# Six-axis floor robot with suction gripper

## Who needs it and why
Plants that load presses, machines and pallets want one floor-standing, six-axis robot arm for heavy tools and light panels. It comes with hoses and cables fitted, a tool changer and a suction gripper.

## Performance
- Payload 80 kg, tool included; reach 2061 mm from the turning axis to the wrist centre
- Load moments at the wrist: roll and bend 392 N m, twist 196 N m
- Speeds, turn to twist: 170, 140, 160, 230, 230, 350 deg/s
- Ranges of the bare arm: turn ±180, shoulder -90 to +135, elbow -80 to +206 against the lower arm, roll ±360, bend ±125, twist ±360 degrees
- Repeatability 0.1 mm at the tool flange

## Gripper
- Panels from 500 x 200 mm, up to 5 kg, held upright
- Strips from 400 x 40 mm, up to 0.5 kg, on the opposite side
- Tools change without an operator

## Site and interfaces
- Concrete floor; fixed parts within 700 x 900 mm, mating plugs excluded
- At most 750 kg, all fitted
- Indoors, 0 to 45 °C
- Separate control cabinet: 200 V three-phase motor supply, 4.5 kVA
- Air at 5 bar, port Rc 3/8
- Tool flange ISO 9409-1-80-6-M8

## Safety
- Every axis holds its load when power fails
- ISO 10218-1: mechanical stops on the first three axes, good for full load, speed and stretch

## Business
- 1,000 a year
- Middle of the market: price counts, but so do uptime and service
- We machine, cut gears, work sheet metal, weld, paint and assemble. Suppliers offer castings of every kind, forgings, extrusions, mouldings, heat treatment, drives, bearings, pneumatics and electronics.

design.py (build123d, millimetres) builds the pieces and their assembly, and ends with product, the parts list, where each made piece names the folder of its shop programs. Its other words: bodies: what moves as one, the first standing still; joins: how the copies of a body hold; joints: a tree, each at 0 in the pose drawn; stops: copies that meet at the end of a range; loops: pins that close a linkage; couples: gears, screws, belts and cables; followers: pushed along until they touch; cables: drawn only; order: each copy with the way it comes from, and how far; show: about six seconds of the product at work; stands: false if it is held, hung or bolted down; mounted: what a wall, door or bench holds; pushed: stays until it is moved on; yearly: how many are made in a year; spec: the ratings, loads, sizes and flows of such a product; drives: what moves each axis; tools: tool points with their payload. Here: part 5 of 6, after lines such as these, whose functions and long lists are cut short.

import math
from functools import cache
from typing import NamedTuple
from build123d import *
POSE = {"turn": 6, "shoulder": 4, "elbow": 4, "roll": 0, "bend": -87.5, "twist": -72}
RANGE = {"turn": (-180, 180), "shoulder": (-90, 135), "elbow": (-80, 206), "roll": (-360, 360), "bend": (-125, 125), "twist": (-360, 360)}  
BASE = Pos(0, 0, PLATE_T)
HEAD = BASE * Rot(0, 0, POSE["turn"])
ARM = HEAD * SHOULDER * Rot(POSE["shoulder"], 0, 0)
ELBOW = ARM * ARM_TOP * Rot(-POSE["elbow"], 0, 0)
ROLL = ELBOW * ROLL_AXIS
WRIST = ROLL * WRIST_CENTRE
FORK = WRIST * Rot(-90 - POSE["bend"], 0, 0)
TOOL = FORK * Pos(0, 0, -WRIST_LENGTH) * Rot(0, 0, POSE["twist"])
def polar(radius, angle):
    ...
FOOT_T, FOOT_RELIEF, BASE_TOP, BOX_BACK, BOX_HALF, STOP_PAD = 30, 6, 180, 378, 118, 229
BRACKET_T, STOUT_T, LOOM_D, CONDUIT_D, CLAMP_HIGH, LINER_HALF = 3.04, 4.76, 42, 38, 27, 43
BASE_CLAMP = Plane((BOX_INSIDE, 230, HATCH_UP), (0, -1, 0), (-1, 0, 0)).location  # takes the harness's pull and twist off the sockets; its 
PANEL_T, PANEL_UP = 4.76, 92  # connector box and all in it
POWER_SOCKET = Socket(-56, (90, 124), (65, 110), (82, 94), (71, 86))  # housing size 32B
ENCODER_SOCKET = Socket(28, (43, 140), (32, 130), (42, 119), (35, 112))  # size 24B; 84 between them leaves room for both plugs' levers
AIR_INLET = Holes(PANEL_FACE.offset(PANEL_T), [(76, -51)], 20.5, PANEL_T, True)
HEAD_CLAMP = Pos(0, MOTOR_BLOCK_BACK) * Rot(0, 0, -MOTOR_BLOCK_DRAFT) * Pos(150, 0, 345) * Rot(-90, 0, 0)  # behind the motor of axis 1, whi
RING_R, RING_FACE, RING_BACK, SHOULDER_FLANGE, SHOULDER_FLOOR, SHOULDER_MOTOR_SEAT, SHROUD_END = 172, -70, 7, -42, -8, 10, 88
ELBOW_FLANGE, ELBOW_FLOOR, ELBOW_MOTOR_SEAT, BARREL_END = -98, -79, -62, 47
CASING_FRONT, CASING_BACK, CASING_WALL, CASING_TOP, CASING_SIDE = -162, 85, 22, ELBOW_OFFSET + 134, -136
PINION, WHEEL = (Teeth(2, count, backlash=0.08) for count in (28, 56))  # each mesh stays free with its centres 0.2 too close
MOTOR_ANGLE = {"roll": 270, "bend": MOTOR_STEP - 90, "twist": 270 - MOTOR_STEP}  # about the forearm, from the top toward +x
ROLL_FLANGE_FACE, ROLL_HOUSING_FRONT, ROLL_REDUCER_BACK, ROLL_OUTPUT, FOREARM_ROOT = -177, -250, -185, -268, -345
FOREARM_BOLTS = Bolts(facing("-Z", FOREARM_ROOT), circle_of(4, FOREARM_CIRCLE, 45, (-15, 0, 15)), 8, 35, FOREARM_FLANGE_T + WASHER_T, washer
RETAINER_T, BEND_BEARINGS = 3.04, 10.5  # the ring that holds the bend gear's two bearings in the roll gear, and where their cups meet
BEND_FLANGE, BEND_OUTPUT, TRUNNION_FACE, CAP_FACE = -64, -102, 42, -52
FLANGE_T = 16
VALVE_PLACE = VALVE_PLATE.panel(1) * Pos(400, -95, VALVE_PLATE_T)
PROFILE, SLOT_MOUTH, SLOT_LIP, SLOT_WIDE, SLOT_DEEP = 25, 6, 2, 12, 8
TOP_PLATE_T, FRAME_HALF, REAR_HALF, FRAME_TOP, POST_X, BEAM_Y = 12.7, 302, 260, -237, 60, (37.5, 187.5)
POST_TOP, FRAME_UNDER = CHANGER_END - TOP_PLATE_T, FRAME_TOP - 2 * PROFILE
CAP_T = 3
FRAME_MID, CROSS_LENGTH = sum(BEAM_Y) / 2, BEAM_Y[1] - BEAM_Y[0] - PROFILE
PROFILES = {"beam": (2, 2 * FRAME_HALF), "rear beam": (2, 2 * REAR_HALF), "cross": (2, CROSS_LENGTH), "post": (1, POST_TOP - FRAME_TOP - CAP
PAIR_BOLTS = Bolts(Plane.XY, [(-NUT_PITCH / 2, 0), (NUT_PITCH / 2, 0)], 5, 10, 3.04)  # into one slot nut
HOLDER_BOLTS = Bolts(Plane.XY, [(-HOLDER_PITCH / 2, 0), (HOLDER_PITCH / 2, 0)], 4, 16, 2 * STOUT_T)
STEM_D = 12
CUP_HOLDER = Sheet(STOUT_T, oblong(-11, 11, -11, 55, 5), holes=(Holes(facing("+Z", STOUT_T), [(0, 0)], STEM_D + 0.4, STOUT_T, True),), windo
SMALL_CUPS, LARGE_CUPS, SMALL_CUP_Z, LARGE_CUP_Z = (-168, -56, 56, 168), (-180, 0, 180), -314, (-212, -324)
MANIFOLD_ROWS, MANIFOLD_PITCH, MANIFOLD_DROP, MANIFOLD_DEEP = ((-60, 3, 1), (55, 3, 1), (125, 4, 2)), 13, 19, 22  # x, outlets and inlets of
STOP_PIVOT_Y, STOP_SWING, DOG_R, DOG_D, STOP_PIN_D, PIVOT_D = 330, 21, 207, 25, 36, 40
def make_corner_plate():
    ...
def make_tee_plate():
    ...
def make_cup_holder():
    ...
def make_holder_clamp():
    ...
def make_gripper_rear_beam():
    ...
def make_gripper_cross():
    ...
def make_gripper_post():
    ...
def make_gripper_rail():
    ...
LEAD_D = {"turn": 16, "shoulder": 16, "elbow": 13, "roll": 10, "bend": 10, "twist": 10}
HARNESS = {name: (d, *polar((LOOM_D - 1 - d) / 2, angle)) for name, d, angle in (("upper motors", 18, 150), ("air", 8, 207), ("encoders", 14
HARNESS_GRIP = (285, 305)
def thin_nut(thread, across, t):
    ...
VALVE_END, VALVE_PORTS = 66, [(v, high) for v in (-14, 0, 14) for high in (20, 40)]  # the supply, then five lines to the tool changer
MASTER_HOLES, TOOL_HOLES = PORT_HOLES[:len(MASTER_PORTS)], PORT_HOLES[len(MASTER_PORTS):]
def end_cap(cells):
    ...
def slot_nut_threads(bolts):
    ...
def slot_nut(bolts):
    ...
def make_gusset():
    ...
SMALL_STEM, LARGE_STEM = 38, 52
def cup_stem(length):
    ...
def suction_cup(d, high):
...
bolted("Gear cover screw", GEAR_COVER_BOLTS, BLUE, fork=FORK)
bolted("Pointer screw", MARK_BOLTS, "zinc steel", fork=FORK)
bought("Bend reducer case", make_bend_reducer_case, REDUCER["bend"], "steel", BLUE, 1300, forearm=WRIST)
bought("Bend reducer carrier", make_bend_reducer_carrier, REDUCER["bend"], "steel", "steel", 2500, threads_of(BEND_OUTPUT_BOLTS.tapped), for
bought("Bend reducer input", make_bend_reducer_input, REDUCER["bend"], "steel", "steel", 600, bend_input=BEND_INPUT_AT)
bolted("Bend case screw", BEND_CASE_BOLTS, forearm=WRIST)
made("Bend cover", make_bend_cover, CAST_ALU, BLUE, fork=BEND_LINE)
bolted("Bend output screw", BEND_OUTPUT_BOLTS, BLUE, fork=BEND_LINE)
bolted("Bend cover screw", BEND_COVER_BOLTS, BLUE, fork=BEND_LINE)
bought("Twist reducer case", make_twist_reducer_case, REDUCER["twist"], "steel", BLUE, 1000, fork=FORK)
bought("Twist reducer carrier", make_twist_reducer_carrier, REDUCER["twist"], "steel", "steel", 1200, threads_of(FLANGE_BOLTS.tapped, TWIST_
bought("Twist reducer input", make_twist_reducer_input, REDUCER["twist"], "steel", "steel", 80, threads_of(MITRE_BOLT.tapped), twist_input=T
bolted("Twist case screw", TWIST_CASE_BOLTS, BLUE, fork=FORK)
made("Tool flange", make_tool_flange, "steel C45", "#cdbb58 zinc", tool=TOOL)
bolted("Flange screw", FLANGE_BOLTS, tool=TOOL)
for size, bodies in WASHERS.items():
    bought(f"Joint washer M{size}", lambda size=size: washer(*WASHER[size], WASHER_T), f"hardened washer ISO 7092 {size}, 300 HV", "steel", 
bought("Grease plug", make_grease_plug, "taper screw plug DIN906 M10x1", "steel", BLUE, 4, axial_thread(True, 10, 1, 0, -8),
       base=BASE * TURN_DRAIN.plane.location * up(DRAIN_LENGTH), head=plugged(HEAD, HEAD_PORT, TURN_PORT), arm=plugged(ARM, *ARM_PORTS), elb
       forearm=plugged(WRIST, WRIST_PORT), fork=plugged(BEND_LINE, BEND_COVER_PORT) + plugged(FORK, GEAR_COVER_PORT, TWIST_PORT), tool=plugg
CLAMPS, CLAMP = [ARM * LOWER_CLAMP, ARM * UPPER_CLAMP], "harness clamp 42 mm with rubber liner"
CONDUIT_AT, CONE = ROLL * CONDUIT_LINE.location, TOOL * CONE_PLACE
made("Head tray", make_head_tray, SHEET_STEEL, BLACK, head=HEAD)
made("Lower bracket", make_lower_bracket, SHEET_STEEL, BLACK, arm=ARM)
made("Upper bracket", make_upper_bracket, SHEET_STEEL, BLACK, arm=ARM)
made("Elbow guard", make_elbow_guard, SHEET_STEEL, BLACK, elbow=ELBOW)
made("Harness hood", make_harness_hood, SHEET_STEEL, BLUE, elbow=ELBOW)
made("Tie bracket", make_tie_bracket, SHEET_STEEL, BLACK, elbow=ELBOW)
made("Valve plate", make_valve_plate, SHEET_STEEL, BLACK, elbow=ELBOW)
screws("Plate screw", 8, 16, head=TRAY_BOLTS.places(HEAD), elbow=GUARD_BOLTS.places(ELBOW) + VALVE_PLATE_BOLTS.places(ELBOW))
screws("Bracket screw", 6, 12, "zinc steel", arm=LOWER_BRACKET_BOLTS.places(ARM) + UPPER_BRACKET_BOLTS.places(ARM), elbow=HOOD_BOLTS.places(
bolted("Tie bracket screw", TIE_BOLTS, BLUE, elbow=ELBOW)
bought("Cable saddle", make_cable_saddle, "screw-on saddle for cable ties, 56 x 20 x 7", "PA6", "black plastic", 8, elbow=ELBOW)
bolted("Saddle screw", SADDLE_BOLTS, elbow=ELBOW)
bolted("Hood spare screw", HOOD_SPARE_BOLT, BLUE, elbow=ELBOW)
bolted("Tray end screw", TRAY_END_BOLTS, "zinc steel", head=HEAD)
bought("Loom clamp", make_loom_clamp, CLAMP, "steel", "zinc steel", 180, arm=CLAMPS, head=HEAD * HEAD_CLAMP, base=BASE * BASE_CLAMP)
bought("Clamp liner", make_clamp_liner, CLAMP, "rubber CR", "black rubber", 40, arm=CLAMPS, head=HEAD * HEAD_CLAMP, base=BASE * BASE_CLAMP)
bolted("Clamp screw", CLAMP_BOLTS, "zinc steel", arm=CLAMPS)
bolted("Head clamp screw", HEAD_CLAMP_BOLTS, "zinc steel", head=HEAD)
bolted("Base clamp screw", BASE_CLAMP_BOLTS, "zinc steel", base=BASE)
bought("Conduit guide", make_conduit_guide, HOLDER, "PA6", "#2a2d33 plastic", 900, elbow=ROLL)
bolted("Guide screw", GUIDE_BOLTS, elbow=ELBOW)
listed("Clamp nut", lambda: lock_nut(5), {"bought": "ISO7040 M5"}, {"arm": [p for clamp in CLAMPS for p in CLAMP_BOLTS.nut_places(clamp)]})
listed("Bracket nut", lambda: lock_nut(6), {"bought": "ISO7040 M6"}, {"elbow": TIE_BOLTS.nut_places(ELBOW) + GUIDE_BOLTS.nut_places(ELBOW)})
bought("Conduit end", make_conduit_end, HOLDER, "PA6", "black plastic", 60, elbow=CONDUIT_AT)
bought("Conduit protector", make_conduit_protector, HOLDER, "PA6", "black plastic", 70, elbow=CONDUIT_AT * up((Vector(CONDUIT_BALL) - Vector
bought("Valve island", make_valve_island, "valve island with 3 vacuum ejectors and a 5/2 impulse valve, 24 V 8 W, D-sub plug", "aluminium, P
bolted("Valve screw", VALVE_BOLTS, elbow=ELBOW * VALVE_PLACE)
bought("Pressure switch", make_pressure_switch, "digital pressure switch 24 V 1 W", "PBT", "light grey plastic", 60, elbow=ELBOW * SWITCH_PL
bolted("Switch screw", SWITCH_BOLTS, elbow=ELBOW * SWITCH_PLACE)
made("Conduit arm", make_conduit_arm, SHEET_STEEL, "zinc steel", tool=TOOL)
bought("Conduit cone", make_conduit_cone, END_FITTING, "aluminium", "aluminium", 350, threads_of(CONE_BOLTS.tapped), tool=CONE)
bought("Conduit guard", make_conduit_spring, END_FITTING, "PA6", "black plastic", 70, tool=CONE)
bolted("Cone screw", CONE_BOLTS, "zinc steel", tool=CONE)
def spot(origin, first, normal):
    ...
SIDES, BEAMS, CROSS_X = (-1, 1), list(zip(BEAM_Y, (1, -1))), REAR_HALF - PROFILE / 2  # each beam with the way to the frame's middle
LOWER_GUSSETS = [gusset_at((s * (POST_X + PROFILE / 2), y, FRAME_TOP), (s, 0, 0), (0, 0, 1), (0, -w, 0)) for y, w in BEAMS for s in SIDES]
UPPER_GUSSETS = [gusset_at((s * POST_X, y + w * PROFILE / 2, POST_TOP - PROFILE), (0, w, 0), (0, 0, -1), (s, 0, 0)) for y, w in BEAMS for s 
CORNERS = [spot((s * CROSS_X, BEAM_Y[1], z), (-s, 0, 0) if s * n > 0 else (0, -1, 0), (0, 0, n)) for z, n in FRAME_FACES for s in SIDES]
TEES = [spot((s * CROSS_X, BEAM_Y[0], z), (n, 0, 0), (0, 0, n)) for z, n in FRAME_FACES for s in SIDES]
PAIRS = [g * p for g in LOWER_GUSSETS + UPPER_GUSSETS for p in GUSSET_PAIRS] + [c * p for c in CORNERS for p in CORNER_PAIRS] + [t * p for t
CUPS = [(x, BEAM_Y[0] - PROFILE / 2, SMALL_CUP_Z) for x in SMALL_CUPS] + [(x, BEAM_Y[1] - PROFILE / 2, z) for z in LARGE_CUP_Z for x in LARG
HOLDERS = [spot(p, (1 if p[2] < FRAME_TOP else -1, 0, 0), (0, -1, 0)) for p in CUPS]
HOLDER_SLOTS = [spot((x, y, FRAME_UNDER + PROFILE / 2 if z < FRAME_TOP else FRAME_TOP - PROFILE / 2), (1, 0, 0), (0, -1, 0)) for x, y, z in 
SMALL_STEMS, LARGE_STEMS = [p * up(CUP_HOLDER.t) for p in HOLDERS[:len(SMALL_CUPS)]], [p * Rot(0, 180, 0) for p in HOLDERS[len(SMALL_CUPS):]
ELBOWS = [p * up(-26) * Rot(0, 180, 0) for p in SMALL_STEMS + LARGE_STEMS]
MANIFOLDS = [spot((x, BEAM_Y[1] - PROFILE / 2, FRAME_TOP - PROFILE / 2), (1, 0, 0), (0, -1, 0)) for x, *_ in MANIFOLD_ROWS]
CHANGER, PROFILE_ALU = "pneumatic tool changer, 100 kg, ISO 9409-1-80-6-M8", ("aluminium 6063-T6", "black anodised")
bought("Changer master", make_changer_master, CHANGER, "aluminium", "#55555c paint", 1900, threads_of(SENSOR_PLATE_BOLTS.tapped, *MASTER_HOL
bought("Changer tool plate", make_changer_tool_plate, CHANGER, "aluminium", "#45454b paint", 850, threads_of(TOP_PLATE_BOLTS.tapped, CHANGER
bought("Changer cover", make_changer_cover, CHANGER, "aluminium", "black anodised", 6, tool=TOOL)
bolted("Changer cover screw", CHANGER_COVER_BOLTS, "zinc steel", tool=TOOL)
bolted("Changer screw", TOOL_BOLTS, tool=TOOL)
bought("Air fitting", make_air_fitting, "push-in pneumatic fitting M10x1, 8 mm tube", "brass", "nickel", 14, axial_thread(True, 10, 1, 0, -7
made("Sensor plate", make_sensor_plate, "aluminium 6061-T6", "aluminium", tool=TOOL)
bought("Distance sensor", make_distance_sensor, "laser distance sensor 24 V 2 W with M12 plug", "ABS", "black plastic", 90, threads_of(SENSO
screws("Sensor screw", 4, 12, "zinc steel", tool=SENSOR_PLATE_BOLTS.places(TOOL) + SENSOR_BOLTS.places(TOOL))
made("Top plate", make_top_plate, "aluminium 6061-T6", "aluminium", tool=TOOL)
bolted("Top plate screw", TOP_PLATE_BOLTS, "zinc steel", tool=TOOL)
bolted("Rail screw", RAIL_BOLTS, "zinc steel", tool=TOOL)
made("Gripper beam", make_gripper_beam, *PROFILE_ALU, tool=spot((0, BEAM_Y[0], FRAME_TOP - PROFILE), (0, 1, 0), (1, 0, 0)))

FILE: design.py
made("Gripper rear beam", make_gripper_rear_beam, *PROFILE_ALU, tool=spot((0, BEAM_Y[1], FRAME_TOP - PROFILE), (0, 1, 0), (1, 0, 0)))
made("Gripper cross", make_gripper_cross, *PROFILE_ALU, tool=[spot((s * CROSS_X, FRAME_MID, FRAME_TOP - PROFILE), (1, 0, 0), (0, -1, 0)) for s in SIDES])
made("Gripper post", make_gripper_post, *PROFILE_ALU, tool=[TOOL * Pos(s * POST_X, y, FRAME_TOP + PROFILES["post"][1] / 2) for y in BEAM_Y for s in SIDES])
made("Gripper rail", make_gripper_rail, *PROFILE_ALU, tool=[spot((s * POST_X, FRAME_MID, POST_TOP - PROFILE / 2), (1, 0, 0), (0, -1, 0)) for s in SIDES])
bought("Beam cap", lambda: end_cap(2), "profile end cap 25 x 50", "PA6", "red plastic", 5, tool=[spot((s * half, y, FRAME_TOP - PROFILE), (0, 1, 0), (s, 0, 0)) for y, half in zip(BEAM_Y, (FRAME_HALF, REAR_HALF)) for s in SIDES])
bought("Post cap", lambda: end_cap(1), "profile end cap 25 x 25", "PA6", "red plastic", 2, tool=[TOOL * Pos(s * POST_X, y, POST_TOP - CAP_T) for y in BEAM_Y for s in SIDES])
bought("Gusset", make_gusset, "die-cast profile gusset 47 x 47 x 24", "aluminium", "aluminium", 24, tool=LOWER_GUSSETS + UPPER_GUSSETS)
made("Corner plate", make_corner_plate, SHEET_ALU, "aluminium", tool=CORNERS)
made("Tee plate", make_tee_plate, SHEET_ALU, "aluminium", tool=TEES)
bought("Frame slot nut", lambda: slot_nut(PAIR_BOLTS), "T-slot nut, slot 6, 2 x M5", "steel", "zinc steel", 8, threads_of(slot_nut_threads(PAIR_BOLTS)), tool=PAIRS + [TOOL * Pos(s * POST_X, FRAME_MID + y, POST_TOP) * Rot(0, 0, 90) for s in SIDES for y in (-30, 30)])
bolted("Frame screw", PAIR_BOLTS, "zinc steel", tool=PAIRS)
made("Cup holder", make_cup_holder, SHEET_ALU, "black anodised", tool=HOLDERS)
made("Holder clamp", make_holder_clamp, SHEET_ALU, "aluminium", tool=[p * up(CUP_HOLDER.t) for p in HOLDER_SLOTS])
bought("Holder slot nut", lambda: slot_nut(HOLDER_BOLTS), "T-slot nut, slot 6, 2 x M4", "steel", "zinc steel", 5, threads_of(slot_nut_threads(HOLDER_BOLTS)), tool=HOLDER_SLOTS + MANIFOLDS)
bolted("Holder screw", HOLDER_BOLTS, "zinc steel", tool=HOLDER_SLOTS + MANIFOLDS)
bought("Three-way manifold", lambda: manifold(*MANIFOLD_ROWS[0][1:]), "push-in distributor, 8 mm tube to 3 x 6 mm", "PBT", "black plastic", 22, tool=MANIFOLDS[:2])
bought("Four-way manifold", lambda: manifold(*MANIFOLD_ROWS[2][1:]), "push-in distributor, 2 x 8 mm tube to 4 x 6 mm", "PBT", "black plastic", 27, tool=MANIFOLDS[2])
STEM_THREADS = axial_thread(True, STEM_D, 1, 0, -26) + axial_thread(False, 5, 0.8, -26, -20)
bought("Short stem", lambda: cup_stem(SMALL_STEM), "vacuum stem M12x1, 38 long", "aluminium", "steel", 20, STEM_THREADS, tool=SMALL_STEMS)
bought("Long stem", lambda: cup_stem(LARGE_STEM), "vacuum stem M12x1, 52 long", "aluminium", "steel", 24, STEM_THREADS, tool=LARGE_STEMS)
bought("Stem nut", lambda: thin_nut(STEM_D, 17, 6), "hex nut M12x1, 17 across flats", "brass", "nickel", 7, axial_thread(False, STEM_D, 1, 0, -6), tool=[p * up(-CUP_HOLDER.t) for p in SMALL_STEMS + LARGE_STEMS])
bought("Small suction cup", lambda: suction_cup(25, 20), "vacuum suction cup 25 mm, nitrile, 17 N", "rubber NBR", "dark grey rubber", 4, tool=[p * up(SMALL_STEM) for p in SMALL_STEMS])
bought("Large suction cup", lambda: suction_cup(50, 24), "vacuum suction cup 50 mm, nitrile, 66 N", "rubber NBR", "dark grey rubber", 16, tool=[p * up(LARGE_STEM) for p in LARGE_STEMS])
bought("Stem elbow", make_cup_elbow, "push-in pneumatic elbow M5, 6 mm tube", "PBT, brass", "black plastic", 6, axial_thread(True, 5, 0.8, 0, -5), tool=ELBOWS)

for clip in ("Idler circlip", "Twist gear circlip", "Wrist circlip"):
    PIECES[clip]["flexible"] = True


def copies(name):
    shape = SHAPES[name]()
    return [place * shape for _, place in PLACES[name]]


if __name__ == "__main__":
    assembly = Compound(children=[
        *copies("Floor plate"),  # Floor plate
        *copies("Floor anchor"),  # Floor anchor
        *copies("Base"),  # Base
        *copies("Foot washer"),  # Foot washer
        *copies("Foot screw"),  # Foot screw
        *copies("Earth lug"),  # Earth lug
        *copies("Earth screw"),  # Earth screw
        *copies("Earth stud"),  # Earth stud
        *copies("Earth nut"),  # Earth nut
        *copies("Connector panel"),  # Connector panel
        *copies("Panel screw"),  # Panel screw
        *copies("Base socket"),  # Base socket
        *copies("Encoder socket"),  # Encoder socket
        *copies("Socket screw"),  # Socket screw
        *copies("Air inlet"),  # Air inlet
        *copies("Air inlet nut"),  # Air inlet nut
        *copies("Battery hatch"),  # Battery hatch
        *copies("Hatch screw"),  # Hatch screw
        *copies("Board standoff"),  # Board standoff
        *copies("Battery board"),  # Battery board
        *copies("Board screw"),  # Board screw
        *copies("Stop lever"),  # Stop lever
        *copies("Stop collar"),  # Stop collar
        *copies("Stop screw"),  # Stop screw
        *copies("Stop pin"),  # Stop pin
        *copies("Stop buffer"),  # Stop buffer
        *copies("Turn reducer case"),  # Turn reducer case
        *copies("Turn reducer carrier"),  # Turn reducer carrier
        *copies("Turn case screw"),  # Turn case screw
        *copies("Turn carrier screw"),  # Turn carrier screw
        *copies("Turn dowel"),  # Turn dowel
        *copies("Harness grommet"),  # Harness grommet
        *copies("Harness bush"),  # Harness bush
        *copies("Drain extension"),  # Drain extension
        *copies("Turning head"),  # Turning head
        *copies("Stop dog"),  # Stop dog
        *copies("Lug screw"),  # Lug screw
        *copies("Large motor plate"),  # Large motor plate
        *copies("Elbow motor plate"),  # Elbow motor plate
        *copies("Motor plate screw"),  # Motor plate screw
        *copies("Large motor seal"),  # Large motor seal
        *copies("Elbow motor seal"),  # Elbow motor seal
        *copies("Turn motor stator"),  # Turn motor stator
        *copies("Turn motor rotor"),  # Turn motor rotor
        *copies("Turn motor brake"),  # Turn motor brake
        *copies("Turn motor encoder"),  # Turn motor encoder
        *copies("Shoulder motor stator"),  # Shoulder motor stator
        *copies("Shoulder motor rotor"),  # Shoulder motor rotor
        *copies("Shoulder motor brake"),  # Shoulder motor brake
        *copies("Shoulder motor encoder"),  # Shoulder motor encoder
        *copies("Elbow motor stator"),  # Elbow motor stator
        *copies("Elbow motor rotor"),  # Elbow motor rotor
        *copies("Elbow motor brake"),  # Elbow motor brake
        *copies("Elbow motor encoder"),  # Elbow motor encoder
        *copies("Large motor screw"),  # Large motor screw
        *copies("Elbow motor screw"),  # Elbow motor screw
        *copies("Turn input gear"),  # Turn input gear
        *copies("Turn gear screw"),  # Turn gear screw
        *copies("Shoulder input gear"),  # Shoulder input gear
        *copies("Shoulder gear screw"),  # Shoulder gear screw
        *copies("Elbow input gear"),  # Elbow input gear
        *copies("Elbow gear screw"),  # Elbow gear screw
        *copies("Shoulder reducer case"),  # Shoulder reducer case
        *copies("Shoulder reducer carrier"),  # Shoulder reducer carrier
        *copies("Shoulder O-ring"),  # Shoulder O-ring
        *copies("Shoulder case screw"),  # Shoulder case screw
        *copies("Lower arm"),  # Lower arm
        *copies("Shoulder outer screw"),  # Shoulder outer screw
        *copies("Shoulder inner screw"),  # Shoulder inner screw
        *copies("Elbow outer screw"),  # Elbow outer screw
        *copies("Elbow inner screw"),  # Elbow inner screw
        *copies("Elbow reducer case"),  # Elbow reducer case
        *copies("Elbow reducer carrier"),  # Elbow reducer carrier
        *copies("Elbow O-ring"),  # Elbow O-ring
        *copies("Elbow case screw"),  # Elbow case screw
        *copies("Elbow casing"),  # Elbow casing
        *copies("Elbow stop pin"),  # Elbow stop pin
        *copies("Elbow stop buffer"),  # Elbow stop buffer
        *copies("Wrist motor stator"),  # Wrist motor stator
        *copies("Wrist motor rotor"),  # Wrist motor rotor
        *copies("Wrist motor brake"),  # Wrist motor brake
        *copies("Wrist motor encoder"),  # Wrist motor encoder
        *copies("Wrist motor seal"),  # Wrist motor seal
        *copies("Motor plug"),  # Motor plug
        *copies("Large motor plug"),  # Large motor plug
        *copies("Wrist motor screw"),  # Wrist motor screw
        *copies("Roll pinion"),  # Roll pinion
        *copies("Roll pinion screw"),  # Roll pinion screw
        *copies("Bend pinion"),  # Bend pinion
        *copies("Bend pinion screw"),  # Bend pinion screw
        *copies("Twist pinion"),  # Twist pinion
        *copies("Twist pinion screw"),  # Twist pinion screw
        *copies("Pinion washer"),  # Pinion washer
        *copies("Roll housing"),  # Roll housing
        *copies("Roll housing screw"),  # Roll housing screw
        *copies("Dowel"),  # Dowel
        *copies("Bearing sleeve"),  # Bearing sleeve
        *copies("Sleeve screw"),  # Sleeve screw
        *copies("Roll gear"),  # Roll gear
        *copies("Roll rear bearing outer ring"),  # Roll rear bearing outer ring
        *copies("Roll rear bearing inner ring"),  # Roll rear bearing inner ring
        *copies("Roll front bearing outer ring"),  # Roll front bearing outer ring
        *copies("Roll front bearing inner ring"),  # Roll front bearing inner ring
        *copies("Roll bearing nut"),  # Roll bearing nut
        *copies("Bend gear"),  # Bend gear
        *copies("Bend gear bearing outer ring"),  # Bend gear bearing outer ring
        *copies("Bend gear bearing inner ring"),  # Bend gear bearing inner ring
        *copies("Bend bearing nut"),  # Bend bearing nut
        *copies("Bearing retainer"),  # Bearing retainer
        *copies("Retainer screw"),  # Retainer screw
        *copies("Twist gear"),  # Twist gear
        *copies("Twist gear bearing outer ring"),  # Twist gear bearing outer ring
        *copies("Twist gear bearing inner ring"),  # Twist gear bearing inner ring
        *copies("Twist retainer"),  # Twist retainer
        *copies("Twist retainer screw"),  # Twist retainer screw
        *copies("Twist gear circlip"),  # Twist gear circlip
        *copies("Twist gear bush"),  # Twist gear bush
        *copies("Roll reducer case"),  # Roll reducer case
        *copies("Roll reducer carrier"),  # Roll reducer carrier
        *copies("Roll reducer input"),  # Roll reducer input
        *copies("Roll case screw"),  # Roll case screw
        *copies("Roll flange"),  # Roll flange
        *copies("Roll flange screw"),  # Roll flange screw
        *copies("Forearm"),  # Forearm
        *copies("Forearm screw"),  # Forearm screw
        *copies("Forearm seal"),  # Forearm seal
        *copies("Bend tube"),  # Bend tube
        *copies("Bend hub"),  # Bend hub
        *copies("Tube seal"),  # Tube seal
        *copies("Needle bearing"),  # Needle bearing
        *copies("Twist tube"),  # Twist tube
        *copies("Twist hub"),  # Twist hub
        *copies("Wrist base"),  # Wrist base
        *copies("Wrist screw"),  # Wrist screw
        *copies("Front cap"),  # Front cap
        *copies("Cap screw"),  # Cap screw
        *copies("Bend sleeve"),  # Bend sleeve
        *copies("Neck bearing outer ring"),  # Neck bearing outer ring
        *copies("Neck bearing inner ring"),  # Neck bearing inner ring
        *copies("Neck shim"),  # Neck shim
        *copies("Twist stub"),  # Twist stub
        *copies("Stub bearing outer ring"),  # Stub bearing outer ring
        *copies("Stub bearing inner ring"),  # Stub bearing inner ring
        *copies("Stub nut"),  # Stub nut
        *copies("Tail bearing outer ring"),  # Tail bearing outer ring
        *copies("Tail bearing inner ring"),  # Tail bearing inner ring
        *copies("Bend mitre gear"),  # Bend mitre gear
        *copies("Twist mitre gear"),  # Twist mitre gear
        *copies("Parallel key"),  # Parallel key
        *copies("Trunnion"),  # Trunnion
        *copies("Trunnion screw"),  # Trunnion screw
        *copies("Cross shaft"),  # Cross shaft
        *copies("Cross gear"),  # Cross gear
        *copies("Cross bearing outer ring"),  # Cross bearing outer ring
        *copies("Cross bearing inner ring"),  # Cross bearing inner ring
        *copies("Bearing spacer"),  # Bearing spacer
        *copies("Twist mitre shim"),  # Twist mitre shim
        *copies("Bend mitre shim"),  # Bend mitre shim
        *copies("Mitre washer"),  # Mitre washer
        *copies("Mitre screw"),  # Mitre screw
        *copies("Idler"),  # Idler
        *copies("Idler pin"),  # Idler pin
        *copies("Idler bearing outer ring"),  # Idler bearing outer ring
        *copies("Idler bearing inner ring"),  # Idler bearing inner ring
        *copies("Idler circlip"),  # Idler circlip
        *copies("Wrist circlip"),  # Wrist circlip
        *copies("Wrist fork"),  # Wrist fork
        *copies("Support bearing outer ring"),  # Support bearing outer ring
        *copies("Support bearing inner ring"),  # Support bearing inner ring
        *copies("Support clamp"),  # Support clamp
        *copies("Support clamp screw"),  # Support clamp screw
        *copies("Support seal"),  # Support seal
        *copies("Gear cover"),  # Gear cover
        *copies("Gear cover screw"),  # Gear cover screw
        *copies("Pointer screw"),  # Pointer screw
        *copies("Bend reducer case"),  # Bend reducer case
        *copies("Bend reducer carrier"),  # Bend reducer carrier
        *copies("Bend reducer input"),  # Bend reducer input
        *copies("Bend case screw"),  # Bend case screw
        *copies("Bend cover"),  # Bend cover
        *copies("Bend output screw"),  # Bend output screw
        *copies("Bend cover screw"),  # Bend cover screw
        *copies("Twist reducer case"),  # Twist reducer case
        *copies("Twist reducer carrier"),  # Twist reducer carrier
        *copies("Twist reducer input"),  # Twist reducer input
        *copies("Twist case screw"),  # Twist case screw
        *copies("Tool flange"),  # Tool flange
        *copies("Flange screw"),  # Flange screw
        *copies("Joint washer M6"),  # Joint washer M6
        *copies("Joint washer M8"),  # Joint washer M8
        *copies("Grease plug"),  # Grease plug
        *copies("Head tray"),  # Head tray
        *copies("Lower bracket"),  # Lower bracket
        *copies("Upper bracket"),  # Upper bracket
        *copies("Elbow guard"),  # Elbow guard
        *copies("Harness hood"),  # Harness hood
        *copies("Tie bracket"),  # Tie bracket
        *copies("Valve plate"),  # Valve plate
        *copies("Plate screw"),  # Plate screw
        *copies("Bracket screw"),  # Bracket screw
        *copies("Tie bracket screw"),  # Tie bracket screw
        *copies("Cable saddle"),  # Cable saddle
        *copies("Saddle screw"),  # Saddle screw
        *copies("Hood spare screw"),  # Hood spare screw
        *copies("Tray end screw"),  # Tray end screw
        *copies("Loom clamp"),  # Loom clamp
        *copies("Clamp liner"),  # Clamp liner
        *copies("Clamp screw"),  # Clamp screw
        *copies("Head clamp screw"),  # Head clamp screw
        *copies("Base clamp screw"),  # Base clamp screw
        *copies("Conduit guide"),  # Conduit guide
        *copies("Guide screw"),  # Guide screw
        *copies("Clamp nut"),  # Clamp nut
        *copies("Bracket nut"),  # Bracket nut
        *copies("Conduit end"),  # Conduit end
        *copies("Conduit protector"),  # Conduit protector
        *copies("Valve island"),  # Valve island
        *copies("Valve screw"),  # Valve screw
        *copies("Pressure switch"),  # Pressure switch
        *copies("Switch screw"),  # Switch screw
        *copies("Conduit arm"),  # Conduit arm
        *copies("Conduit cone"),  # Conduit cone
        *copies("Conduit guard"),  # Conduit guard
        *copies("Cone screw"),  # Cone screw
        *copies("Changer master"),  # Changer master
        *copies("Changer tool plate"),  # Changer tool plate
        *copies("Changer cover"),  # Changer cover
        *copies("Changer cover screw"),  # Changer cover screw
        *copies("Changer screw"),  # Changer screw
        *copies("Air fitting"),  # Air fitting
        *copies("Sensor plate"),  # Sensor plate
        *copies("Distance sensor"),  # Distance sensor
        *copies("Sensor screw"),  # Sensor screw
        *copies("Top plate"),  # Top plate
        *copies("Top plate screw"),  # Top plate screw
        *copies("Rail screw"),  # Rail screw
        *copies("Gripper beam"),  # Gripper beam
        *copies("Gripper rear beam"),  # Gripper rear beam
        *copies("Gripper cross"),  # Gripper cross
        *copies("Gripper post"),  # Gripper post
        *copies("Gripper rail"),  # Gripper rail
        *copies("Beam cap"),  # Beam cap
        *copies("Post cap"),  # Post cap
        *copies("Gusset"),  # Gusset
        *copies("Corner plate"),  # Corner plate
        *copies("Tee plate"),  # Tee plate
        *copies("Frame slot nut"),  # Frame slot nut
        *copies("Frame screw"),  # Frame screw
        *copies("Cup holder"),  # Cup holder
        *copies("Holder clamp"),  # Holder clamp
        *copies("Holder slot nut"),  # Holder slot nut
        *copies("Holder screw"),  # Holder screw
        *copies("Three-way manifold"),  # Three-way manifold
        *copies("Four-way manifold"),  # Four-way manifold
        *copies("Short stem"),  # Short stem
        *copies("Long stem"),  # Long stem
        *copies("Stem nut"),  # Stem nut
        *copies("Small suction cup"),  # Small suction cup
        *copies("Large suction cup"),  # Large suction cup

        *copies("Stem elbow"),  # Stem elbow
    ])


# ================================================================ the product
BODIES = {"base": []}
for piece, places in PLACES.items():
    for number, (body, _) in enumerate(places, 1):
        BODIES.setdefault(body, []).append(f"{piece}-{number}")
PLACE_OF = {f"{piece}-{number}": place for piece, places in PLACES.items() for number, (_, place) in enumerate(places, 1)}
X, Y, Z = Vector(1, 0, 0), Vector(0, 1, 0), Vector(0, 0, 1)


def point(frame, *at):
    return list((frame * Pos(*at)).position)


def way(frame, along=Z):
    return [round(v, 12) for v in (Pos(-frame.position) * frame * Pos(along)).position]


def each(piece, body=None):
    return [f"{piece}-{number}" for number, (on, _) in enumerate(PLACES[piece], 1) if body in (None, on)]


def rings(bearing, number=1):
    return [f"{bearing} outer ring-{number}", f"{bearing} inner ring-{number}"]


def servo(name, number=1):
    return [f"{name} motor {part}-{number}" for part in ("stator", "rotor", "brake", "encoder")]


def reducer(axis):
    return [f"{piece}-1" for piece in PIECES if piece.startswith(f"{axis.title()} reducer")]


# ---- joins
BEARING_SEATS = [("Roll rear bearing", 1, "Bearing sleeve-1", "Roll gear-1"), ("Roll front bearing", 1, "Bearing sleeve-1", "Roll gear-1"), ("Twist gear bearing", 1, "Bend gear-1", "Twist gear-1"),
                 *((name, k, housing, shaft) for k in (1, 2) for name, housing, shaft in (("Bend gear bearing", "Roll gear-1", "Bend gear-1"), ("Neck bearing", "Wrist base-1", "Bend sleeve-1"), ("Stub bearing", "Bend sleeve-1", "Twist stub-1"))),
                 *(("Cross bearing", k, f"Trunnion-{(k + 1) // 2}", f"Cross shaft-{(k + 1) // 2}") for k in (1, 2, 3, 4)), ("Tail bearing", 1, "Bend sleeve-1", "Twist stub-1"),
                 ("Idler bearing", 1, "Idler-1", "Idler pin-1"), ("Support bearing", 1, "Wrist fork-1", "Trunnion-1")]
SLIP_FITS = (*each("Stub bearing outer ring"), "Tail bearing outer ring-1", "Support bearing inner ring-1")
GEAR_SEATS = [*zip(each("Bend mitre gear"), ("Bend sleeve-1", "Bend reducer input-1")), *zip(each("Twist mitre gear"), ("Twist stub-1", *each("Cross shaft"), "Twist reducer input-1")), ("Cross gear-2", "Cross shaft-2")]
PRESSED = [*(pair for name, k, *seats in BEARING_SEATS for pair in zip(rings(name, k), seats) if pair[0] not in SLIP_FITS), *GEAR_SEATS, *((pin, "Base-1") for pin in each("Stop pin")), ("Elbow stop pin-1", "Elbow casing-1"), ("Stop dog-1", "Turning head-1"),
           ("Turn dowel-1", "Turn reducer carrier-1"), ("Harness grommet-1", "Turning head-1"), ("Dowel-1", "Elbow casing-1"), ("Dowel-2", "Tool flange-1"), *zip(each("Large motor seal"), each("Large motor plate")), ("Elbow motor seal-1", "Elbow motor plate-1"),
           ("Tube seal-1", "Roll flange-1"), ("Forearm seal-1", "Forearm-1"), ("Support seal-1", "Wrist fork-1"), ("Twist gear bush-1", "Bend gear-1"), ("Idler pin-1", "Wrist fork-1"),
           ("Needle bearing-1", "Turning head-1"), ("Needle bearing-2", "Roll reducer carrier-1"), ("Harness bush-1", "Turn reducer carrier-1"),
           *zip(each("Stop buffer"), each("Stop pin")), ("Elbow stop buffer-1", "Elbow stop pin-1"), *zip(each("Wrist motor seal"), each("Wrist motor stator")),
           *zip(each("Beam cap"), 2 * ["Gripper beam-1"] + 2 * ["Gripper rear beam-1"]), *zip(each("Post cap"), each("Gripper post")),
           *zip(each("Small suction cup") + each("Large suction cup"), each("Short stem") + each("Long stem"))]
WELDED = [(hub, f"{name} tube-1") for name in ("Bend", "Twist") for hub in each(f"{name} hub")]  # TIG, turning between centres, and dressed flush
JOINS = [[a, b, "press"] for a, b in PRESSED] + [[a, b, "weld"] for a, b in WELDED]


# ---- joints and drives
def hinge(name, on, moves, frame, along=Z):
    limits = {"range": [end - POSE[name] for end in RANGE[name]]} if name in RANGE else {}
    if name in RANGE:
        limits["after"] = {other: 0 for other in RANGE if other != name}  # 0: its own drive holds it still
    return {"name": name, "type": "hinge", "on": on, "moves": moves, "at": point(frame), "axis": way(frame, along), **limits}


def spindle(name, on, frame):
    return hinge(name, on, name, frame)


def geared(follows, drive, ratio, *between, **more):
    return {"follows": follows, "drive": drive, "ratio": ratio, "between": list(between), **more}


SPUR = WHEEL.count / PINION.count
# The ranges are the bare robot's. With this conduit and gripper on, its user limits roll and twist to 180 each way and bend to -90 and 80, and zones keep the gripper off head and arms.
JOINTS = [hinge("turn", "base", "head", HEAD * up(BASE_TOP)), hinge("shoulder", "head", "arm", ARM * Pos(RING_FACE, 0), X), hinge("elbow", "arm", "elbow", ELBOW * Pos(ELBOW_FLANGE, 0), -X),
          hinge("roll", "elbow", "forearm", LINE * up(ROLL_HOUSING_FRONT)), hinge("bend", "forearm", "fork", BEND_LINE * up(BEND_FLANGE), -Z), hinge("twist", "fork", "tool", TOOL * up(2 * FLANGE_T)),
          spindle("turn rotor", "head", MOTOR_AT["turn"]), spindle("shoulder rotor", "head", MOTOR_AT["shoulder"]), spindle("elbow rotor", "elbow", MOTOR_AT["elbow"]),
          *(spindle(f"{axis} rotor", "elbow", place * up(CASING_BACK)) for axis, place in PINION_AT.items()),
          spindle("roll input", "elbow", LINE), spindle("bend shaft", "forearm", NECK_BEARINGS[0]), spindle("twist shaft", "forearm", STUB_BEARINGS[0]), spindle("bend input", "forearm", BEND_INPUT_AT * up(60)),
          spindle("bend gear", "elbow", LINE * up(BEND_BEARINGS)), spindle("twist gear", "elbow", LINE * up(36)), spindle("upper cross", "forearm", UPPER_BEARINGS[0]), spindle("upper gear", "fork", UPPER_AT * up(72)), spindle("idler", "fork", IDLER_AT * up(72)), spindle("lower cross", "fork", LOWER_BEARINGS[0]), spindle("twist input", "fork", TWIST_INPUT_AT * up(45)),
          {**spindle("stop lever", "base", STOP_PIVOT), "range": [-STOP_SWING, STOP_SWING]}]
COUPLES = [*(geared(f"{axis} rotor", axis, -RATIO[axis], f"{axis.title()} input gear-1", f"{axis.title()} reducer carrier-1", unit=True) for axis in ("turn", "shoulder", "elbow")),
           *(geared(f"{axis} input", axis, sign * RATIO[axis], f"{axis.title()} reducer input-1", f"{axis.title()} reducer carrier-1", unit=True) for axis, sign in (("roll", 1), ("bend", 1), ("twist", -1))),
           geared("roll rotor", "roll input", -SPUR, "Roll pinion-1", "Roll gear-1"),
           geared("bend shaft", "bend input", -1, "Bend mitre gear-1", "Bend mitre gear-2"), geared("bend rotor", "bend gear", -SPUR, "Bend pinion-1", "Bend gear-1"),
           geared("lower cross", "twist input", -1, "Twist mitre gear-3", "Twist mitre gear-4"), geared("idler", "lower cross", -1, "Idler-1", "Cross gear-2"), geared("upper gear", "idler", -1, "Cross gear-1", "Idler-1"),
           geared("upper cross", "twist shaft", -1, "Twist mitre gear-2", "Twist mitre gear-1"), geared("twist rotor", "twist gear", -SPUR, "Twist pinion-1", "Twist gear-1")]
# The wrist is a differential: a spline or key ties each shaft to a gear that is borne one link away, so the motors turn with the axes that their shafts pass.
LOOPS = [{"between": [gear, shaft], "at": point(frame, radius, 0, z), "axis": way(frame)} for gear, shaft, frame, radius, z in (
    ("upper gear", "upper cross", UPPER_AT, 6, 72), ("twist gear", "twist shaft", WHEEL_AT["twist"], 6, -71), ("bend gear", "bend shaft", WHEEL_AT["bend"], 10.5, -37))]
# Stretched level with 80 kg, the shoulder holds 3600 N m: 21 of its motor's 23.5 N m, and under half of the reducer's peak.
DRIVES = [{"joint": joint, "by": by[:2], "rated": rated, "peak": peak, "speed": speed, "brake": True, **({"with": other} if other else {})} for joint, by, rated, peak, speed, other in (
    ("turn", servo("Turn"), 2000, 4900, 170, None), ("shoulder", servo("Shoulder"), 3136, 7840, 140, None), ("elbow", servo("Elbow"), 1520, 3800, 160, None),
    ("roll", servo("Wrist", 1), 392, 980, 230, None), ("bend", servo("Wrist", 2), 392, 980, 230, "roll"), ("twist", servo("Wrist", 3), 196, 490, 350, "bend"))]  # the twist motor turns with roll too


# ---- order of assembly
# Cables, air tubes, grease and the setting of the encoders' zeros have no steps here
def put(what, frame=None, along=Z, travel=60):
    """One step. With no frame, it comes along its own axis."""
    what = [what] if isinstance(what, str) else what
    return {"put": what, "from": way(frame or PLACE_OF[what[0]], along), "travel": travel}


def driven(names, travel=70):
    """Screws and plugs: one step for all that point one way."""
    ways = {}
    for name in names:
        ways.setdefault(tuple(round(v, 4) for v in way(PLACE_OF[name])), []).append(name)
    return [put(same, travel=travel) for same in ways.values()]


def singly(names, travel=70):
    return [put(name, travel=travel) for name in names]


def built(name, first, steps, frame, along=Z, travel=100):
    """A group that is built aside, and the step that brings it in."""
    return [{"group": name, "steps": [{"put": [first] if isinstance(first, str) else first}, *steps]}, put("@" + name, frame, along, travel)]


def welded_tube(name, travel):
    return built(f"{name.lower()} tube", f"{name} tube-1", [put(hub, along=-Z) for hub in each(f"{name} hub")], LINE, -Z, travel)


def main_drive(axis, plate, seal, plate_screws, motor_screws):
    name, at = axis.title(), MOTOR_AT[axis]
    return [*built(f"{axis} motor plate", plate, [put(seal, at)], at, travel=150), *driven(plate_screws, 150),
            *built(f"{axis} motor", servo(name), [put(f"{name} input gear-1", at, -Z), put(f"{name} gear screw-1", travel=220)], at, travel=300), *driven(motor_screws, 260)]


def keyed(gear, body):
    return [put(each(gear.replace("gear", "shim"), body), along=-Z), put(each("Parallel key", body)[0], along=X, travel=6), put(each(gear, body), along=-Z),
            *(put(name, along=-Z) for name in each("Mitre washer", body)), *singly(each("Mitre screw", body))]


def cross_shaft(k, body, at):
    steps = [put(rings("Cross bearing", 2 * k), at), put(f"Cross shaft-{k}", at, travel=80), put(f"Bearing spacer-{k}", at, -Z), put(rings("Cross bearing", 2 * k - 1), at, -Z), *keyed("Twist mitre gear", body)]
    key, gear = put(each("Parallel key", body)[1], along=X, travel=6), put(f"Cross gear-{k}")
    return [*built(body, f"Trunnion-{k}", [*steps, key], at), *driven(each("Trunnion screw")[4 * k - 4:4 * k]), gear, put(f"Wrist circlip-{k}")]


def slid(nuts, along, travel):
    """Slot nuts go in from the end of their profile, the farthest first."""
    reach = lambda name: round(PLACE_OF[name].position.dot(Vector(way(TOOL, along))), 1)
    return [put([n for n in nuts if reach(n) == at], TOOL, along, travel) for at in sorted({reach(n) for n in nuts})]


def nuts_in(profile_copy, cells, length):
    inside = lambda p: abs(p.X) < PROFILE / 2 and abs(p.Y) < cells * PROFILE / 2 and abs(p.Z) < length / 2
    return [n for n in each("Frame slot nut") + each("Holder slot nut") if inside((PLACE_OF[profile_copy].inverse() * PLACE_OF[n] * up(-4)).position)]


def member(kind, k, along, caps=(), cups=(), more=()):
    name, (cells, length) = f"Gripper {kind}-{k}", PROFILES[kind]
    return {"group": f"{kind} {k}", "steps": [{"put": [name]}, *slid(nuts_in(name, cells, length), along, length), *singly(caps, 20), *(step for n in cups for step in cup(n)), *more]}


def cup(k):
    at = PLACE_OF[STEMS[k]]
    steps = [put(STEMS[k]), put(f"Stem nut-{k + 1}", at, -Z), put(f"Stem elbow-{k + 1}"), put((each("Small suction cup") + each("Large suction cup"))[k])]
    return [*built(f"cup {k + 1}", f"Cup holder-{k + 1}", steps, HOLDERS[k], -Y, 30), put(f"Holder clamp-{k + 1}"), *driven(each("Holder screw")[2 * k:2 * k + 2])]


def loom_bracket(name, k, frame, along):
    steps = [put([f"Loom clamp-{k}", f"Clamp liner-{k}"]), *(put(each(piece)[2 * k - 2:2 * k], travel=40) for piece in ("Clamp screw", "Clamp nut"))]
    return built(name.lower(), f"{name}-1", steps, frame, along, 60)


def wrist_drive(k, axis):
    steps = [put(f"Wrist motor seal-{k}"), put(f"{axis.title()} pinion-1", along=-Z), put(f"Pinion washer-{k}", along=-Z), put(f"{axis.title()} pinion screw-1")]
    return built(f"{axis} motor", servo("Wrist", k), steps, LINE, travel=120)


PLATE_SCREWS, LARGE_SCREWS, LINK_WASHERS, STEMS = each("Motor plate screw"), each("Large motor screw"), each("Joint washer M8", "forearm"), each("Short stem") + each("Long stem")
CONNECTOR_STEPS = [put(["Base socket-1", "Encoder socket-1"]), *driven(each("Socket screw")), *singly(["Earth lug-2", "Earth stud-1", "Earth lug-3", "Earth nut-1"]),
                   put("Air inlet-1"), put("Air inlet nut-1", along=-Z)]
HATCH_STEPS = [put(each("Board standoff")), put("Battery board-1"), *driven(each("Board screw"))]
PEDESTAL_STEPS = [put(["Loom clamp-4", "Clamp liner-4"], BASE, Y, 200), put(each("Base clamp screw"), travel=250),
                  *built("turn reducer", reducer("turn"), [put("Harness bush-1", along=-Z), put("Turn dowel-1")], BASE, travel=150), *driven(each("Turn case screw"), 120), *singly(["Drain extension-1", *each("Grease plug", "base")]),
                  put(each("Stop pin")), put(each("Stop buffer")), put("Stop lever-1"), put("Stop collar-1"), put("Stop screw-1", travel=90),
                  *built("head", "Turning head-1", [put("Needle bearing-1"), put("Stop dog-1"), *driven(each("Lug screw")), *driven(each("Grease plug", "head"), 120)], BASE), *driven(each("Turn carrier screw"), 280), put("Harness grommet-1", travel=130),
                  *built("connector panel", "Connector panel-1", CONNECTOR_STEPS, PANEL), *driven(each("Panel screw")), *built("battery hatch", "Battery hatch-1", HATCH_STEPS, BASE, -X), *driven(each("Hatch screw"))]
BEND_GEAR_STEPS = [put("Twist gear bush-1", LINE, travel=90),
                   *built("twist gear", "Twist gear-1", [put(what, LINE, -Z, 130) for what in ("Twist retainer-1", rings("Twist gear bearing"), "Twist gear circlip-1")], LINE, travel=140), *driven(each("Twist retainer screw"), 90),
                   *(put(what, LINE, -Z, 120) for what in ("Bearing retainer-1", rings("Bend gear bearing", 1), rings("Bend gear bearing", 2), "Bend bearing nut-1"))]
ROLL_GEAR_STEPS = [put(rings("Roll rear bearing")[1], LINE, -Z, 230), *built("bend gear", "Bend gear-1", BEND_GEAR_STEPS, LINE, travel=130), *driven(each("Retainer screw"))]
CARTRIDGE_STEPS = [*built("bearing sleeve", "Bearing sleeve-1", [put(rings("Roll rear bearing")[0], LINE), put(rings("Roll front bearing")[0], LINE, -Z)], LINE), *driven(each("Sleeve screw"), 180),
                   *built("roll gear", "Roll gear-1", ROLL_GEAR_STEPS, LINE, travel=240), put(rings("Roll front bearing")[1], LINE, -Z, 120), put("Roll bearing nut-1", travel=120),
                   *built("roll reducer", reducer("roll"), [put("Needle bearing-2", along=-Z)], LINE, -Z), *driven(each("Roll case screw") + each("Grease plug", "elbow")[3:])]
WRIST_STEPS = [*built("bend sleeve", "Bend sleeve-1", [put(rings("Neck bearing", 1), along=-Z), put(rings("Neck bearing", 2)), *keyed("Bend mitre gear", "bend shaft")[:2]], WRIST_LINE, travel=130),
               {"put": ["Bend mitre gear-1"], "path": [way(WRIST, -30 * Y), way(WRIST, -130 * X)]},  # set on its key in plain sight, and pressed home through the front cap's bore with the sleeve's end on the table
               *built("twist stub", "Twist stub-1", [*(put(rings("Stub bearing", k), along=-Z) for k in (2, 1)), put(rings("Tail bearing"), travel=140), *keyed("Twist mitre gear", "twist shaft")[:2]], WRIST_LINE, -Z, 270),
               put("Stub nut-1", along=-Z, travel=120), *({**step, "travel": 120} for step in keyed("Twist mitre gear", "twist shaft")[2:]),  # this gear too is pressed through that bore, with the stub's end on the table
               put("Front cap-1", WRIST, -Y), *driven(each("Cap screw")),
               *built("fork", "Wrist fork-1", [put("Support seal-1"), put(rings("Support bearing")), put("Idler pin-1"), put("Support clamp-1", BEND_LINE), *driven(each("Support clamp screw"))], FORK, -Z, 220),
               *built("bend reducer", reducer("bend"), keyed("Bend mitre gear", "bend input"), BEND_LINE, -Z), *driven(each("Bend case screw")),
               put("Bend cover-1", along=-Z), put(each("Joint washer M6")), *driven(each("Bend output screw") + each("Bend cover screw")),
               *cross_shaft(1, "upper cross", UPPER_AT), *cross_shaft(2, "lower cross", LOWER_AT), *built("idler", "Idler-1", [put(rings("Idler bearing")), put("Idler circlip-1")], IDLER_AT), put("Wrist circlip-3"),
               put("Gear cover-1", BEND_LINE), *driven(each("Gear cover screw") + each("Pointer screw") + each("Grease plug", "forearm") + each("Grease plug", "fork")),
               *built("twist reducer", reducer("twist"), keyed("Twist mitre gear", "twist input"), FORK, -Z), *driven(each("Twist case screw")),
               *built("tool flange", "Tool flange-1", [put("Dowel-2", TOOL, -Z)], TOOL, -Z), *driven(each("Flange screw") + each("Grease plug", "tool")), put("Neck shim-1", travel=100)]
VALVE_STEPS = [*singly(["Valve island-1", "Pressure switch-1"]), *driven(each("Valve screw") + each("Switch screw"), 100)]
FRAME_STEPS = [member("beam", 1, X, each("Beam cap")[:2], range(len(SMALL_CUPS))), {"put": ["@beam 1"]}, member("cross", 1, Y), put("@cross 1", TOOL, Y), member("cross", 2, Y), put("@cross 2", TOOL, Y),
               member("rear beam", 1, X, each("Beam cap")[2:], range(len(SMALL_CUPS), len(CUPS)), [put(each("Three-way manifold") + each("Four-way manifold")), put(each("Holder screw")[2 * len(CUPS):])]), put("@rear beam 1", TOOL, Y),
               *(step for k in (1, 2, 3, 4) for step in (member("post", k, Z, [f"Post cap-{k}"]), put(f"@post {k}", TOOL))), *(step for k in (1, 2) for step in (member("rail", k, Y), put(f"@rail {k}", TOOL))),
               *({"put": [gusset], "path": [way(PLACE_OF[gusset], 10 * (X + Z)), way(PLACE_OF[gusset], -60 * Y)]} for gusset in each("Gusset")), *driven(each("Corner plate") + each("Tee plate"), 20), *singly(each("Frame screw")[:32], 12), *driven(each("Frame screw")[32:], 20),
               *built("top plate", "Top plate-1", [put("Changer tool plate-1"), *driven(each("Top plate screw")), put("Changer cover-1", along=-Y), *driven(each("Changer cover screw"))], TOOL), *driven(each("Rail screw"))]
ORDER = [{"put": ["Floor plate-1"]}, *driven(each("Floor anchor")), *built("pedestal", "Base-1", PEDESTAL_STEPS, BASE), *singly([*each("Foot washer"), *each("Foot screw"), "Earth lug-1", "Earth screw-1"]),
         *main_drive("turn", "Large motor plate-1", "Large motor seal-1", PLATE_SCREWS[:2], LARGE_SCREWS[:4]),
         *built("shoulder reducer", reducer("shoulder"), [put("Shoulder O-ring-1")], HEAD, -X, 140), *driven(each("Shoulder case screw"), 100),
         *main_drive("shoulder", "Large motor plate-2", "Large motor seal-2", PLATE_SCREWS[2:4], LARGE_SCREWS[4:]),
         put("Lower arm-1", ARM, -X, 150), *driven(each("Shoulder outer screw") + each("Shoulder inner screw") + each("Grease plug", "arm"), 120),
         *built("elbow", "Elbow casing-1", [put("Dowel-1"), put("Elbow stop pin-1"), put("Elbow stop buffer-1"), *driven(each("Grease plug", "elbow")[:3], 130), *built("elbow reducer", reducer("elbow"), [put("Elbow O-ring-1")], ELBOW, -X, 120), *driven(each("Elbow case screw"), 100)], ELBOW, X, 150),
         *driven(each("Elbow outer screw") + each("Elbow inner screw"), 140), *main_drive("elbow", "Elbow motor plate-1", "Elbow motor seal-1", PLATE_SCREWS[4:], each("Elbow motor screw")),
         *built("wrist drive", "Roll housing-1", CARTRIDGE_STEPS, LINE, -Z, 260), put(each("Joint washer M8", "elbow"), travel=120), *driven(each("Roll housing screw"), 120),
         *(step for k, axis in enumerate(MOTOR_ANGLE, 1) for step in wrist_drive(k, axis)), *driven(each("Wrist motor screw"), 190), *singly(each("Large motor plug") + each("Motor plug"), 20),
         *built("roll flange", "Roll flange-1", [put("Dowel-3")], LINE, -Z), *driven(each("Roll flange screw"), 110), *welded_tube("Bend", 340), put("Tube seal-1", along=-Z, travel=630), *welded_tube("Twist", 850),  # each seal goes over the tube's end on a fitting cone
         *built("forearm", "Forearm-1", singly(["Forearm seal-1", "Dowel-4"]), LINE, -Z, 580), *singly(LINK_WASHERS[:len(FOREARM_BOLTS.at)] + each("Forearm screw")),
         *built("wrist", "Wrist base-1", WRIST_STEPS, LINE, -Z), put(LINK_WASHERS[len(FOREARM_BOLTS.at):], travel=40), *driven(each("Wrist screw"), 40),
         put(["Loom clamp-3", "Clamp liner-3"]), *driven(each("Head clamp screw")), *built("head tray", "Head tray-1", driven(each("Tray end screw")), HEAD, travel=60), *driven(each("Plate screw", "head"), 30),
         *loom_bracket("Lower bracket", 1, ARM, -X), *loom_bracket("Upper bracket", 2, ARM, -X), *driven(each("Bracket screw", "arm")),
         put("Elbow guard-1", along=-X), *built("valve plate", "Valve plate-1", VALVE_STEPS, ELBOW, X, 200), *driven(each("Plate screw", "elbow")), put("Harness hood-1"), *driven(each("Bracket screw", "elbow")), put("Tie bracket-1"),
         put("Cable saddle-1", PLACE_OF["Saddle screw-1"]), *driven(each("Tie bracket screw") + each("Saddle screw") + each("Hood spare screw")),
         put(["Conduit guide-1", "Conduit end-1", "Conduit protector-1"]), *driven(each("Guide screw")), *driven(each("Bracket nut"), 20),
         *built("conduit arm", "Conduit arm-1", [put(["Conduit cone-1", "Conduit guard-1"]), *driven(each("Cone screw"))], TOOL, -Z), put("Changer master-1", along=-Z), *driven(each("Changer screw"), 100),
         *built("sensor", "Sensor plate-1", [put("Distance sensor-1", along=Y), *driven(each("Sensor screw")[4:])], TOOL, -Y), *driven(each("Sensor screw")[:4]),
         {"group": "gripper", "steps": FRAME_STEPS}, put("@gripper", TOOL, -Z), *driven(each("Air fitting"), 20)]


# ---- cables
# Loom and conduit are each one thick cable; the leads and tubes that run through them are drawn only outside them, and cable ties as thin cables
def tangents(points):
    runs = [(b - a) / (b - a).length ** 2 for a, b in zip(points, points[1:])]
    return [along.normalized() for along in (runs[0], runs[0], *(a + b for a, b in zip(runs[1:-2], runs[2:-1])), runs[-1], runs[-1])]


def cable(d, finish, *legs):
    """Each leg is a body, its frame and points in it; the cable runs smoothly through them all."""
    stations = [(body, (frame * Pos(*p)).position) for body, frame, *points in legs for p in points]
    ways = tangents([at for _, at in stations])
    return {"d": d, "finish": finish, "through": [[body, point(Pos(at)), way(Pos(), along)] for (body, at), along in zip(stations, ways)]}


def into_plug(axis, body):
    return body, PLUG_AT[axis] * Pos(*MOTORS[axis].plug.mouth), (6, 0, 0), (0, 0, 0)


def encoder_lead(axis, body, frame, *points):
    m = MOTORS[axis]
    return cable(6, "black rubber", (body, frame, *points), (body, (MOTOR_AT | WRIST_MOTOR_AT)[axis] * Pos(m.encoder / 2 + 16, 0, m.brake_end + 12), (6, 0, 0), (0, 0, 0)))


def motor_leads(axis, power, encoder):
    """From the loom's end on the elbow."""
    return [cable(LEAD_D[axis], "black rubber", ("elbow", ROLL, *SPLIT, *power), into_plug(axis, "elbow")), encoder_lead(axis, "elbow", ROLL, *SPLIT, *encoder)]


SLACK_R, RETURN_R = 130, 68
SLACK_LOOP = [*(point(BASE_CLAMP, x, 0, CLAMP_HIGH) for x in (-44, -40, 44, 54)), (71, 135, 91), (88, 86, 70), *((*polar(SLACK_R, angle), z) for angle, z in ((8, 42), (-20, 31), (-50, 28), (-90, 28), (-135, 28), (180, 28))),
              (-117, 46, 27), (-71, 72, 31), (-24, 57, 44), (0, 21, 74), (0, 0, 128), (0, 0, 134)]


def laid(name, middle, ahead):
    """One cable of the harness beside the bundle's middle line, from axis 1 outward: the bundle keeps its lay."""
    middle, offset, points = [Vector(p) for p in middle], Vector(*HARNESS[name][1:]), []
    for here, along in zip(middle, tangents(middle)):
        offset, ahead = offset - (ahead + along) * (offset.dot(along) / (1 + ahead.dot(along))), along
        points.append(here + offset)
    return points


def through_base(name, finish, start, *legs, by=()):
    """From the connector panel to the clamp in the base. From there to the head's grommet it lies loose in a loop, 1 m long, which takes the half turn each way."""
    d, u, v = HARNESS[name]
    points = laid(name, SLACK_LOOP[::-1], -Z)[::-1]
    x, z = -start[0], PANEL_UP + start[1]
    return cable(d, finish, ("base", BASE, (x, BOX_BACK - 9, z), (x, BOX_BACK - 12, z), *by, *points), ("head", HEAD, *((u, v, high) for high in HARNESS_GRIP)), *legs)


def to_loom(name):
    """From the grommet round the back of the motor, and down into the loom's clamp"""
    over = [(-4, 9, 346), (-18, 44, 387), (-42, 105, 404), (-40, 180, 406), (10, 240, 422), (90, 258, 450), (164, 261, 462)]
    back = [point(HEAD_CLAMP * Pos(LINER_HALF + 6, 0, CLAMP_HIGH) * Rot(-30, 0, 0) * Pos(0, -RETURN_R), *polar(RETURN_R, angle)) for angle in range(-90, 91, 30)]
    return "head", HEAD, *laid(name, [*over, *back, LOOM_START], Z)


def out_of(port):
    return "tool", TOOL * port.plane.location, (0, 0, 4), (0, 0, 18)


def at_valve(k):
    return "elbow", ELBOW * VALVE_PLACE, (VALVE_END - 8, *VALVE_PORTS[k]), (VALVE_END + 14, *VALVE_PORTS[k])


def backward(leg):
    return *leg[:2], *leg[:1:-1]


def valve_tube(k):
    """From the valve island into the conduit."""
    v, high = VALVE_PORTS[k]
    loop = [(0, 0, -50), (-12, 34, -98), (-8, 70, -40), (0, 80, 200), (30, 76, 350)]
    return cable(8, "blue plastic", at_valve(k), ("elbow", ELBOW * Pos(235 + high / 2, v - 100), *loop), ("elbow", CONDUIT_AT * Pos(*polar(10, 72 * k)), (0, 0, -44), (0, 0, -24)))


def changer_tube(k, *points):
    """The same tube, from the conduit's other end to the changer."""
    return cable(8, "blue plastic", out_of(MASTER_HOLES[k]), ("tool", TOOL, *points), ("tool", CONE * Pos(*polar(9.5, 210 - 60 * k)), (0, 0, -6), (0, 0, 10)))


def vacuum_row(k, elbows, *feeds):
    """From the changer to a manifold, and from there to each cup of its row."""
    ports = [("tool", MANIFOLDS[k], (*p, MANIFOLD_DEEP - 10), (*p, MANIFOLD_DEEP + 4)) for p in manifold_ports(*MANIFOLD_ROWS[k][1:])]
    tubes = [cable(8, "blue plastic", out_of(hole), ("tool", TOOL, *points), backward(inlet)) for hole, points, inlet in zip(TOOL_HOLES[k:], feeds, ports[len(elbows):])]
    for n, (outlet, elbow) in enumerate(zip(ports, elbows)):
        x0, x1 = MANIFOLD_ROWS[k][0] + outlet[2][0], (TOOL.inverse() * elbow).position.X
        run = [(x0 + share * (x1 - x0), FRAME_MID - 12 - 7 * k, FRAME_TOP - PROFILE - 6 * (n - 1)) for share in ((0.25, 0.75) if abs(x1 - x0) > 90 else (0.5,))]
        tubes.append(cable(6, "blue plastic", outlet, ("tool", TOOL, *run), ("tool", elbow, (0, 22, 11), (0, 12, 11))))
    return tubes


LOOM_START, LOOM_END = point(HEAD_CLAMP, LINER_HALF, 0, CLAMP_HIGH), (-88, -30, 163)
BREAKOUT, SPLIT = [LOOM_START, (LOOM_START[0] + 15, *LOOM_START[1:])], [LOOM_END, (LOOM_END[0], LOOM_END[1] + 50, LOOM_END[2])]
LOOM_BOW = [(20, 204, 346), (-75, 221, 350), (-168, 211, 356), (-244, 163, 364), (-288, 89, 377), (-304, 5, 401), (-307, -68, 448)]  # it slides on the tray as the shoulder turns
ENCODER_BEND = [Vector(x, y, PANEL_UP) + Vector(*polar(47, angle)) for x, y, angles in ((29, 366, range(195, 270, 15)), (9, 274, range(75, 0, -15))) for angle in angles]
BATTERY_LOOP = [(-70, 284, 96), (-66, 230, 122), (-44, 200, 134), (-24, 230, 134), *((-ENCODER_SOCKET.u, BOX_BACK - y, 128) for y in (32, 9))]  # the hatch comes 200 mm out on it
BRAKE_LOOP_R, BRAKE_LOOP_UP = 32, 25
BRAKE_LOOP = [(ENCODER_SOCKET.u - BRAKE_LOOP_R + u, BRAKE_LOOP_UP, w - 12) for u, w in ((-BRAKE_LOOP_R, 3), *(polar(BRAKE_LOOP_R, angle) for angle in range(180, 361, 30)), (BRAKE_LOOP_R, 3))]
CABLES = [through_base("upper motors", "black rubber", (POWER_SOCKET.u - 2, 14), to_loom("upper motors")), through_base("encoders", "black rubber", (ENCODER_SOCKET.u - 10, 0), to_loom("encoders"), by=ENCODER_BEND),
          through_base("air", "blue plastic", AIR_INLET.at[0], to_loom("air"), by=[(-71, 336, 52), (-53, 320, 84), (-30, 323, 105), (29, 319, 110), (49, 298, 106)]),
          through_base("turn", "black rubber", (POWER_SOCKET.u - 22, 14), ("head", HEAD, (1, 9, 376), (-23, 45, 424), (-18, 120, 460), (-6, 170, 522)), into_plug("turn", "head")),
          through_base("shoulder", "black rubber", (POWER_SOCKET.u - 22, -6), ("head", HEAD, (1, -8, 377), (-36, 33, 425), (-34, 130, 436), (10, 196, 448), (110, 208, 464), (215, 165, 465), (236, 50, 455), (228, -50, 436)), into_plug("shoulder", "head")),
          cable(LOOM_D, "#b4b2ac rubber", ("head", HEAD, LOOM_START, point(HEAD_CLAMP, -LINER_HALF, 0, CLAMP_HIGH), *LOOM_BOW), ("arm", ARM, (-306, 22, -10)), ("arm", CLAMPS[0], (60, 0, CLAMP_HIGH), (44, 0, CLAMP_HIGH), (-44, 0, CLAMP_HIGH), (-60, 0, CLAMP_HIGH)),
                ("arm", CLAMPS[1], (-60, 0, CLAMP_HIGH), (-44, 0, CLAMP_HIGH), (44, 0, CLAMP_HIGH), (54, 0, CLAMP_HIGH)), ("arm", ARM, (-365, 0, 595), (-387, 0, 703), (-368, 0, 803), (-331, -10, 903)),
                ("elbow", ROLL, (-324, -150, -112), (-313, -232, -34), (-246, -262, 10), (-190, -252, 21), (-143, -228, 54), (-116, -204, 102), (-104, -168, 148), (-96, -110, 166), (LOOM_END[0], LOOM_END[1] - 10, LOOM_END[2]), LOOM_END)),
          encoder_lead("turn", "head", HEAD, *BREAKOUT, (244, 200, 388), (206, 226, 470), (134, 214, 570), (110, 176, 608)),
          encoder_lead("shoulder", "head", HEAD, *BREAKOUT, (240, 170, 356), (246, 110, 384), (244, -20, 430), (234, -110, 444)),
          *motor_leads("roll", [(-86, 88, 140)], [(-66, 100, 146), (-62, 200, 120)]),
          *motor_leads("bend", [(-40, 80, 164)], [(0, 110, 150), (16, 200, 156), (42, 226, 150)]),
          *motor_leads("twist", [(30, 90, 156), (120, 105, 150), (160, 105, 50), (150, 110, -50)], [(30, 105, 152), (112, 142, 144), (150, 190, 60), (150, 224, -36)]),
          *motor_leads("elbow", [(36, 70, 156), (125, 100, 146), (170, 90, 30), (180, 92, -140)], [(40, 56, 154), (135, 80, 146), (162, 100, 30), (155, 105, -110), (142, 80, -192)]),
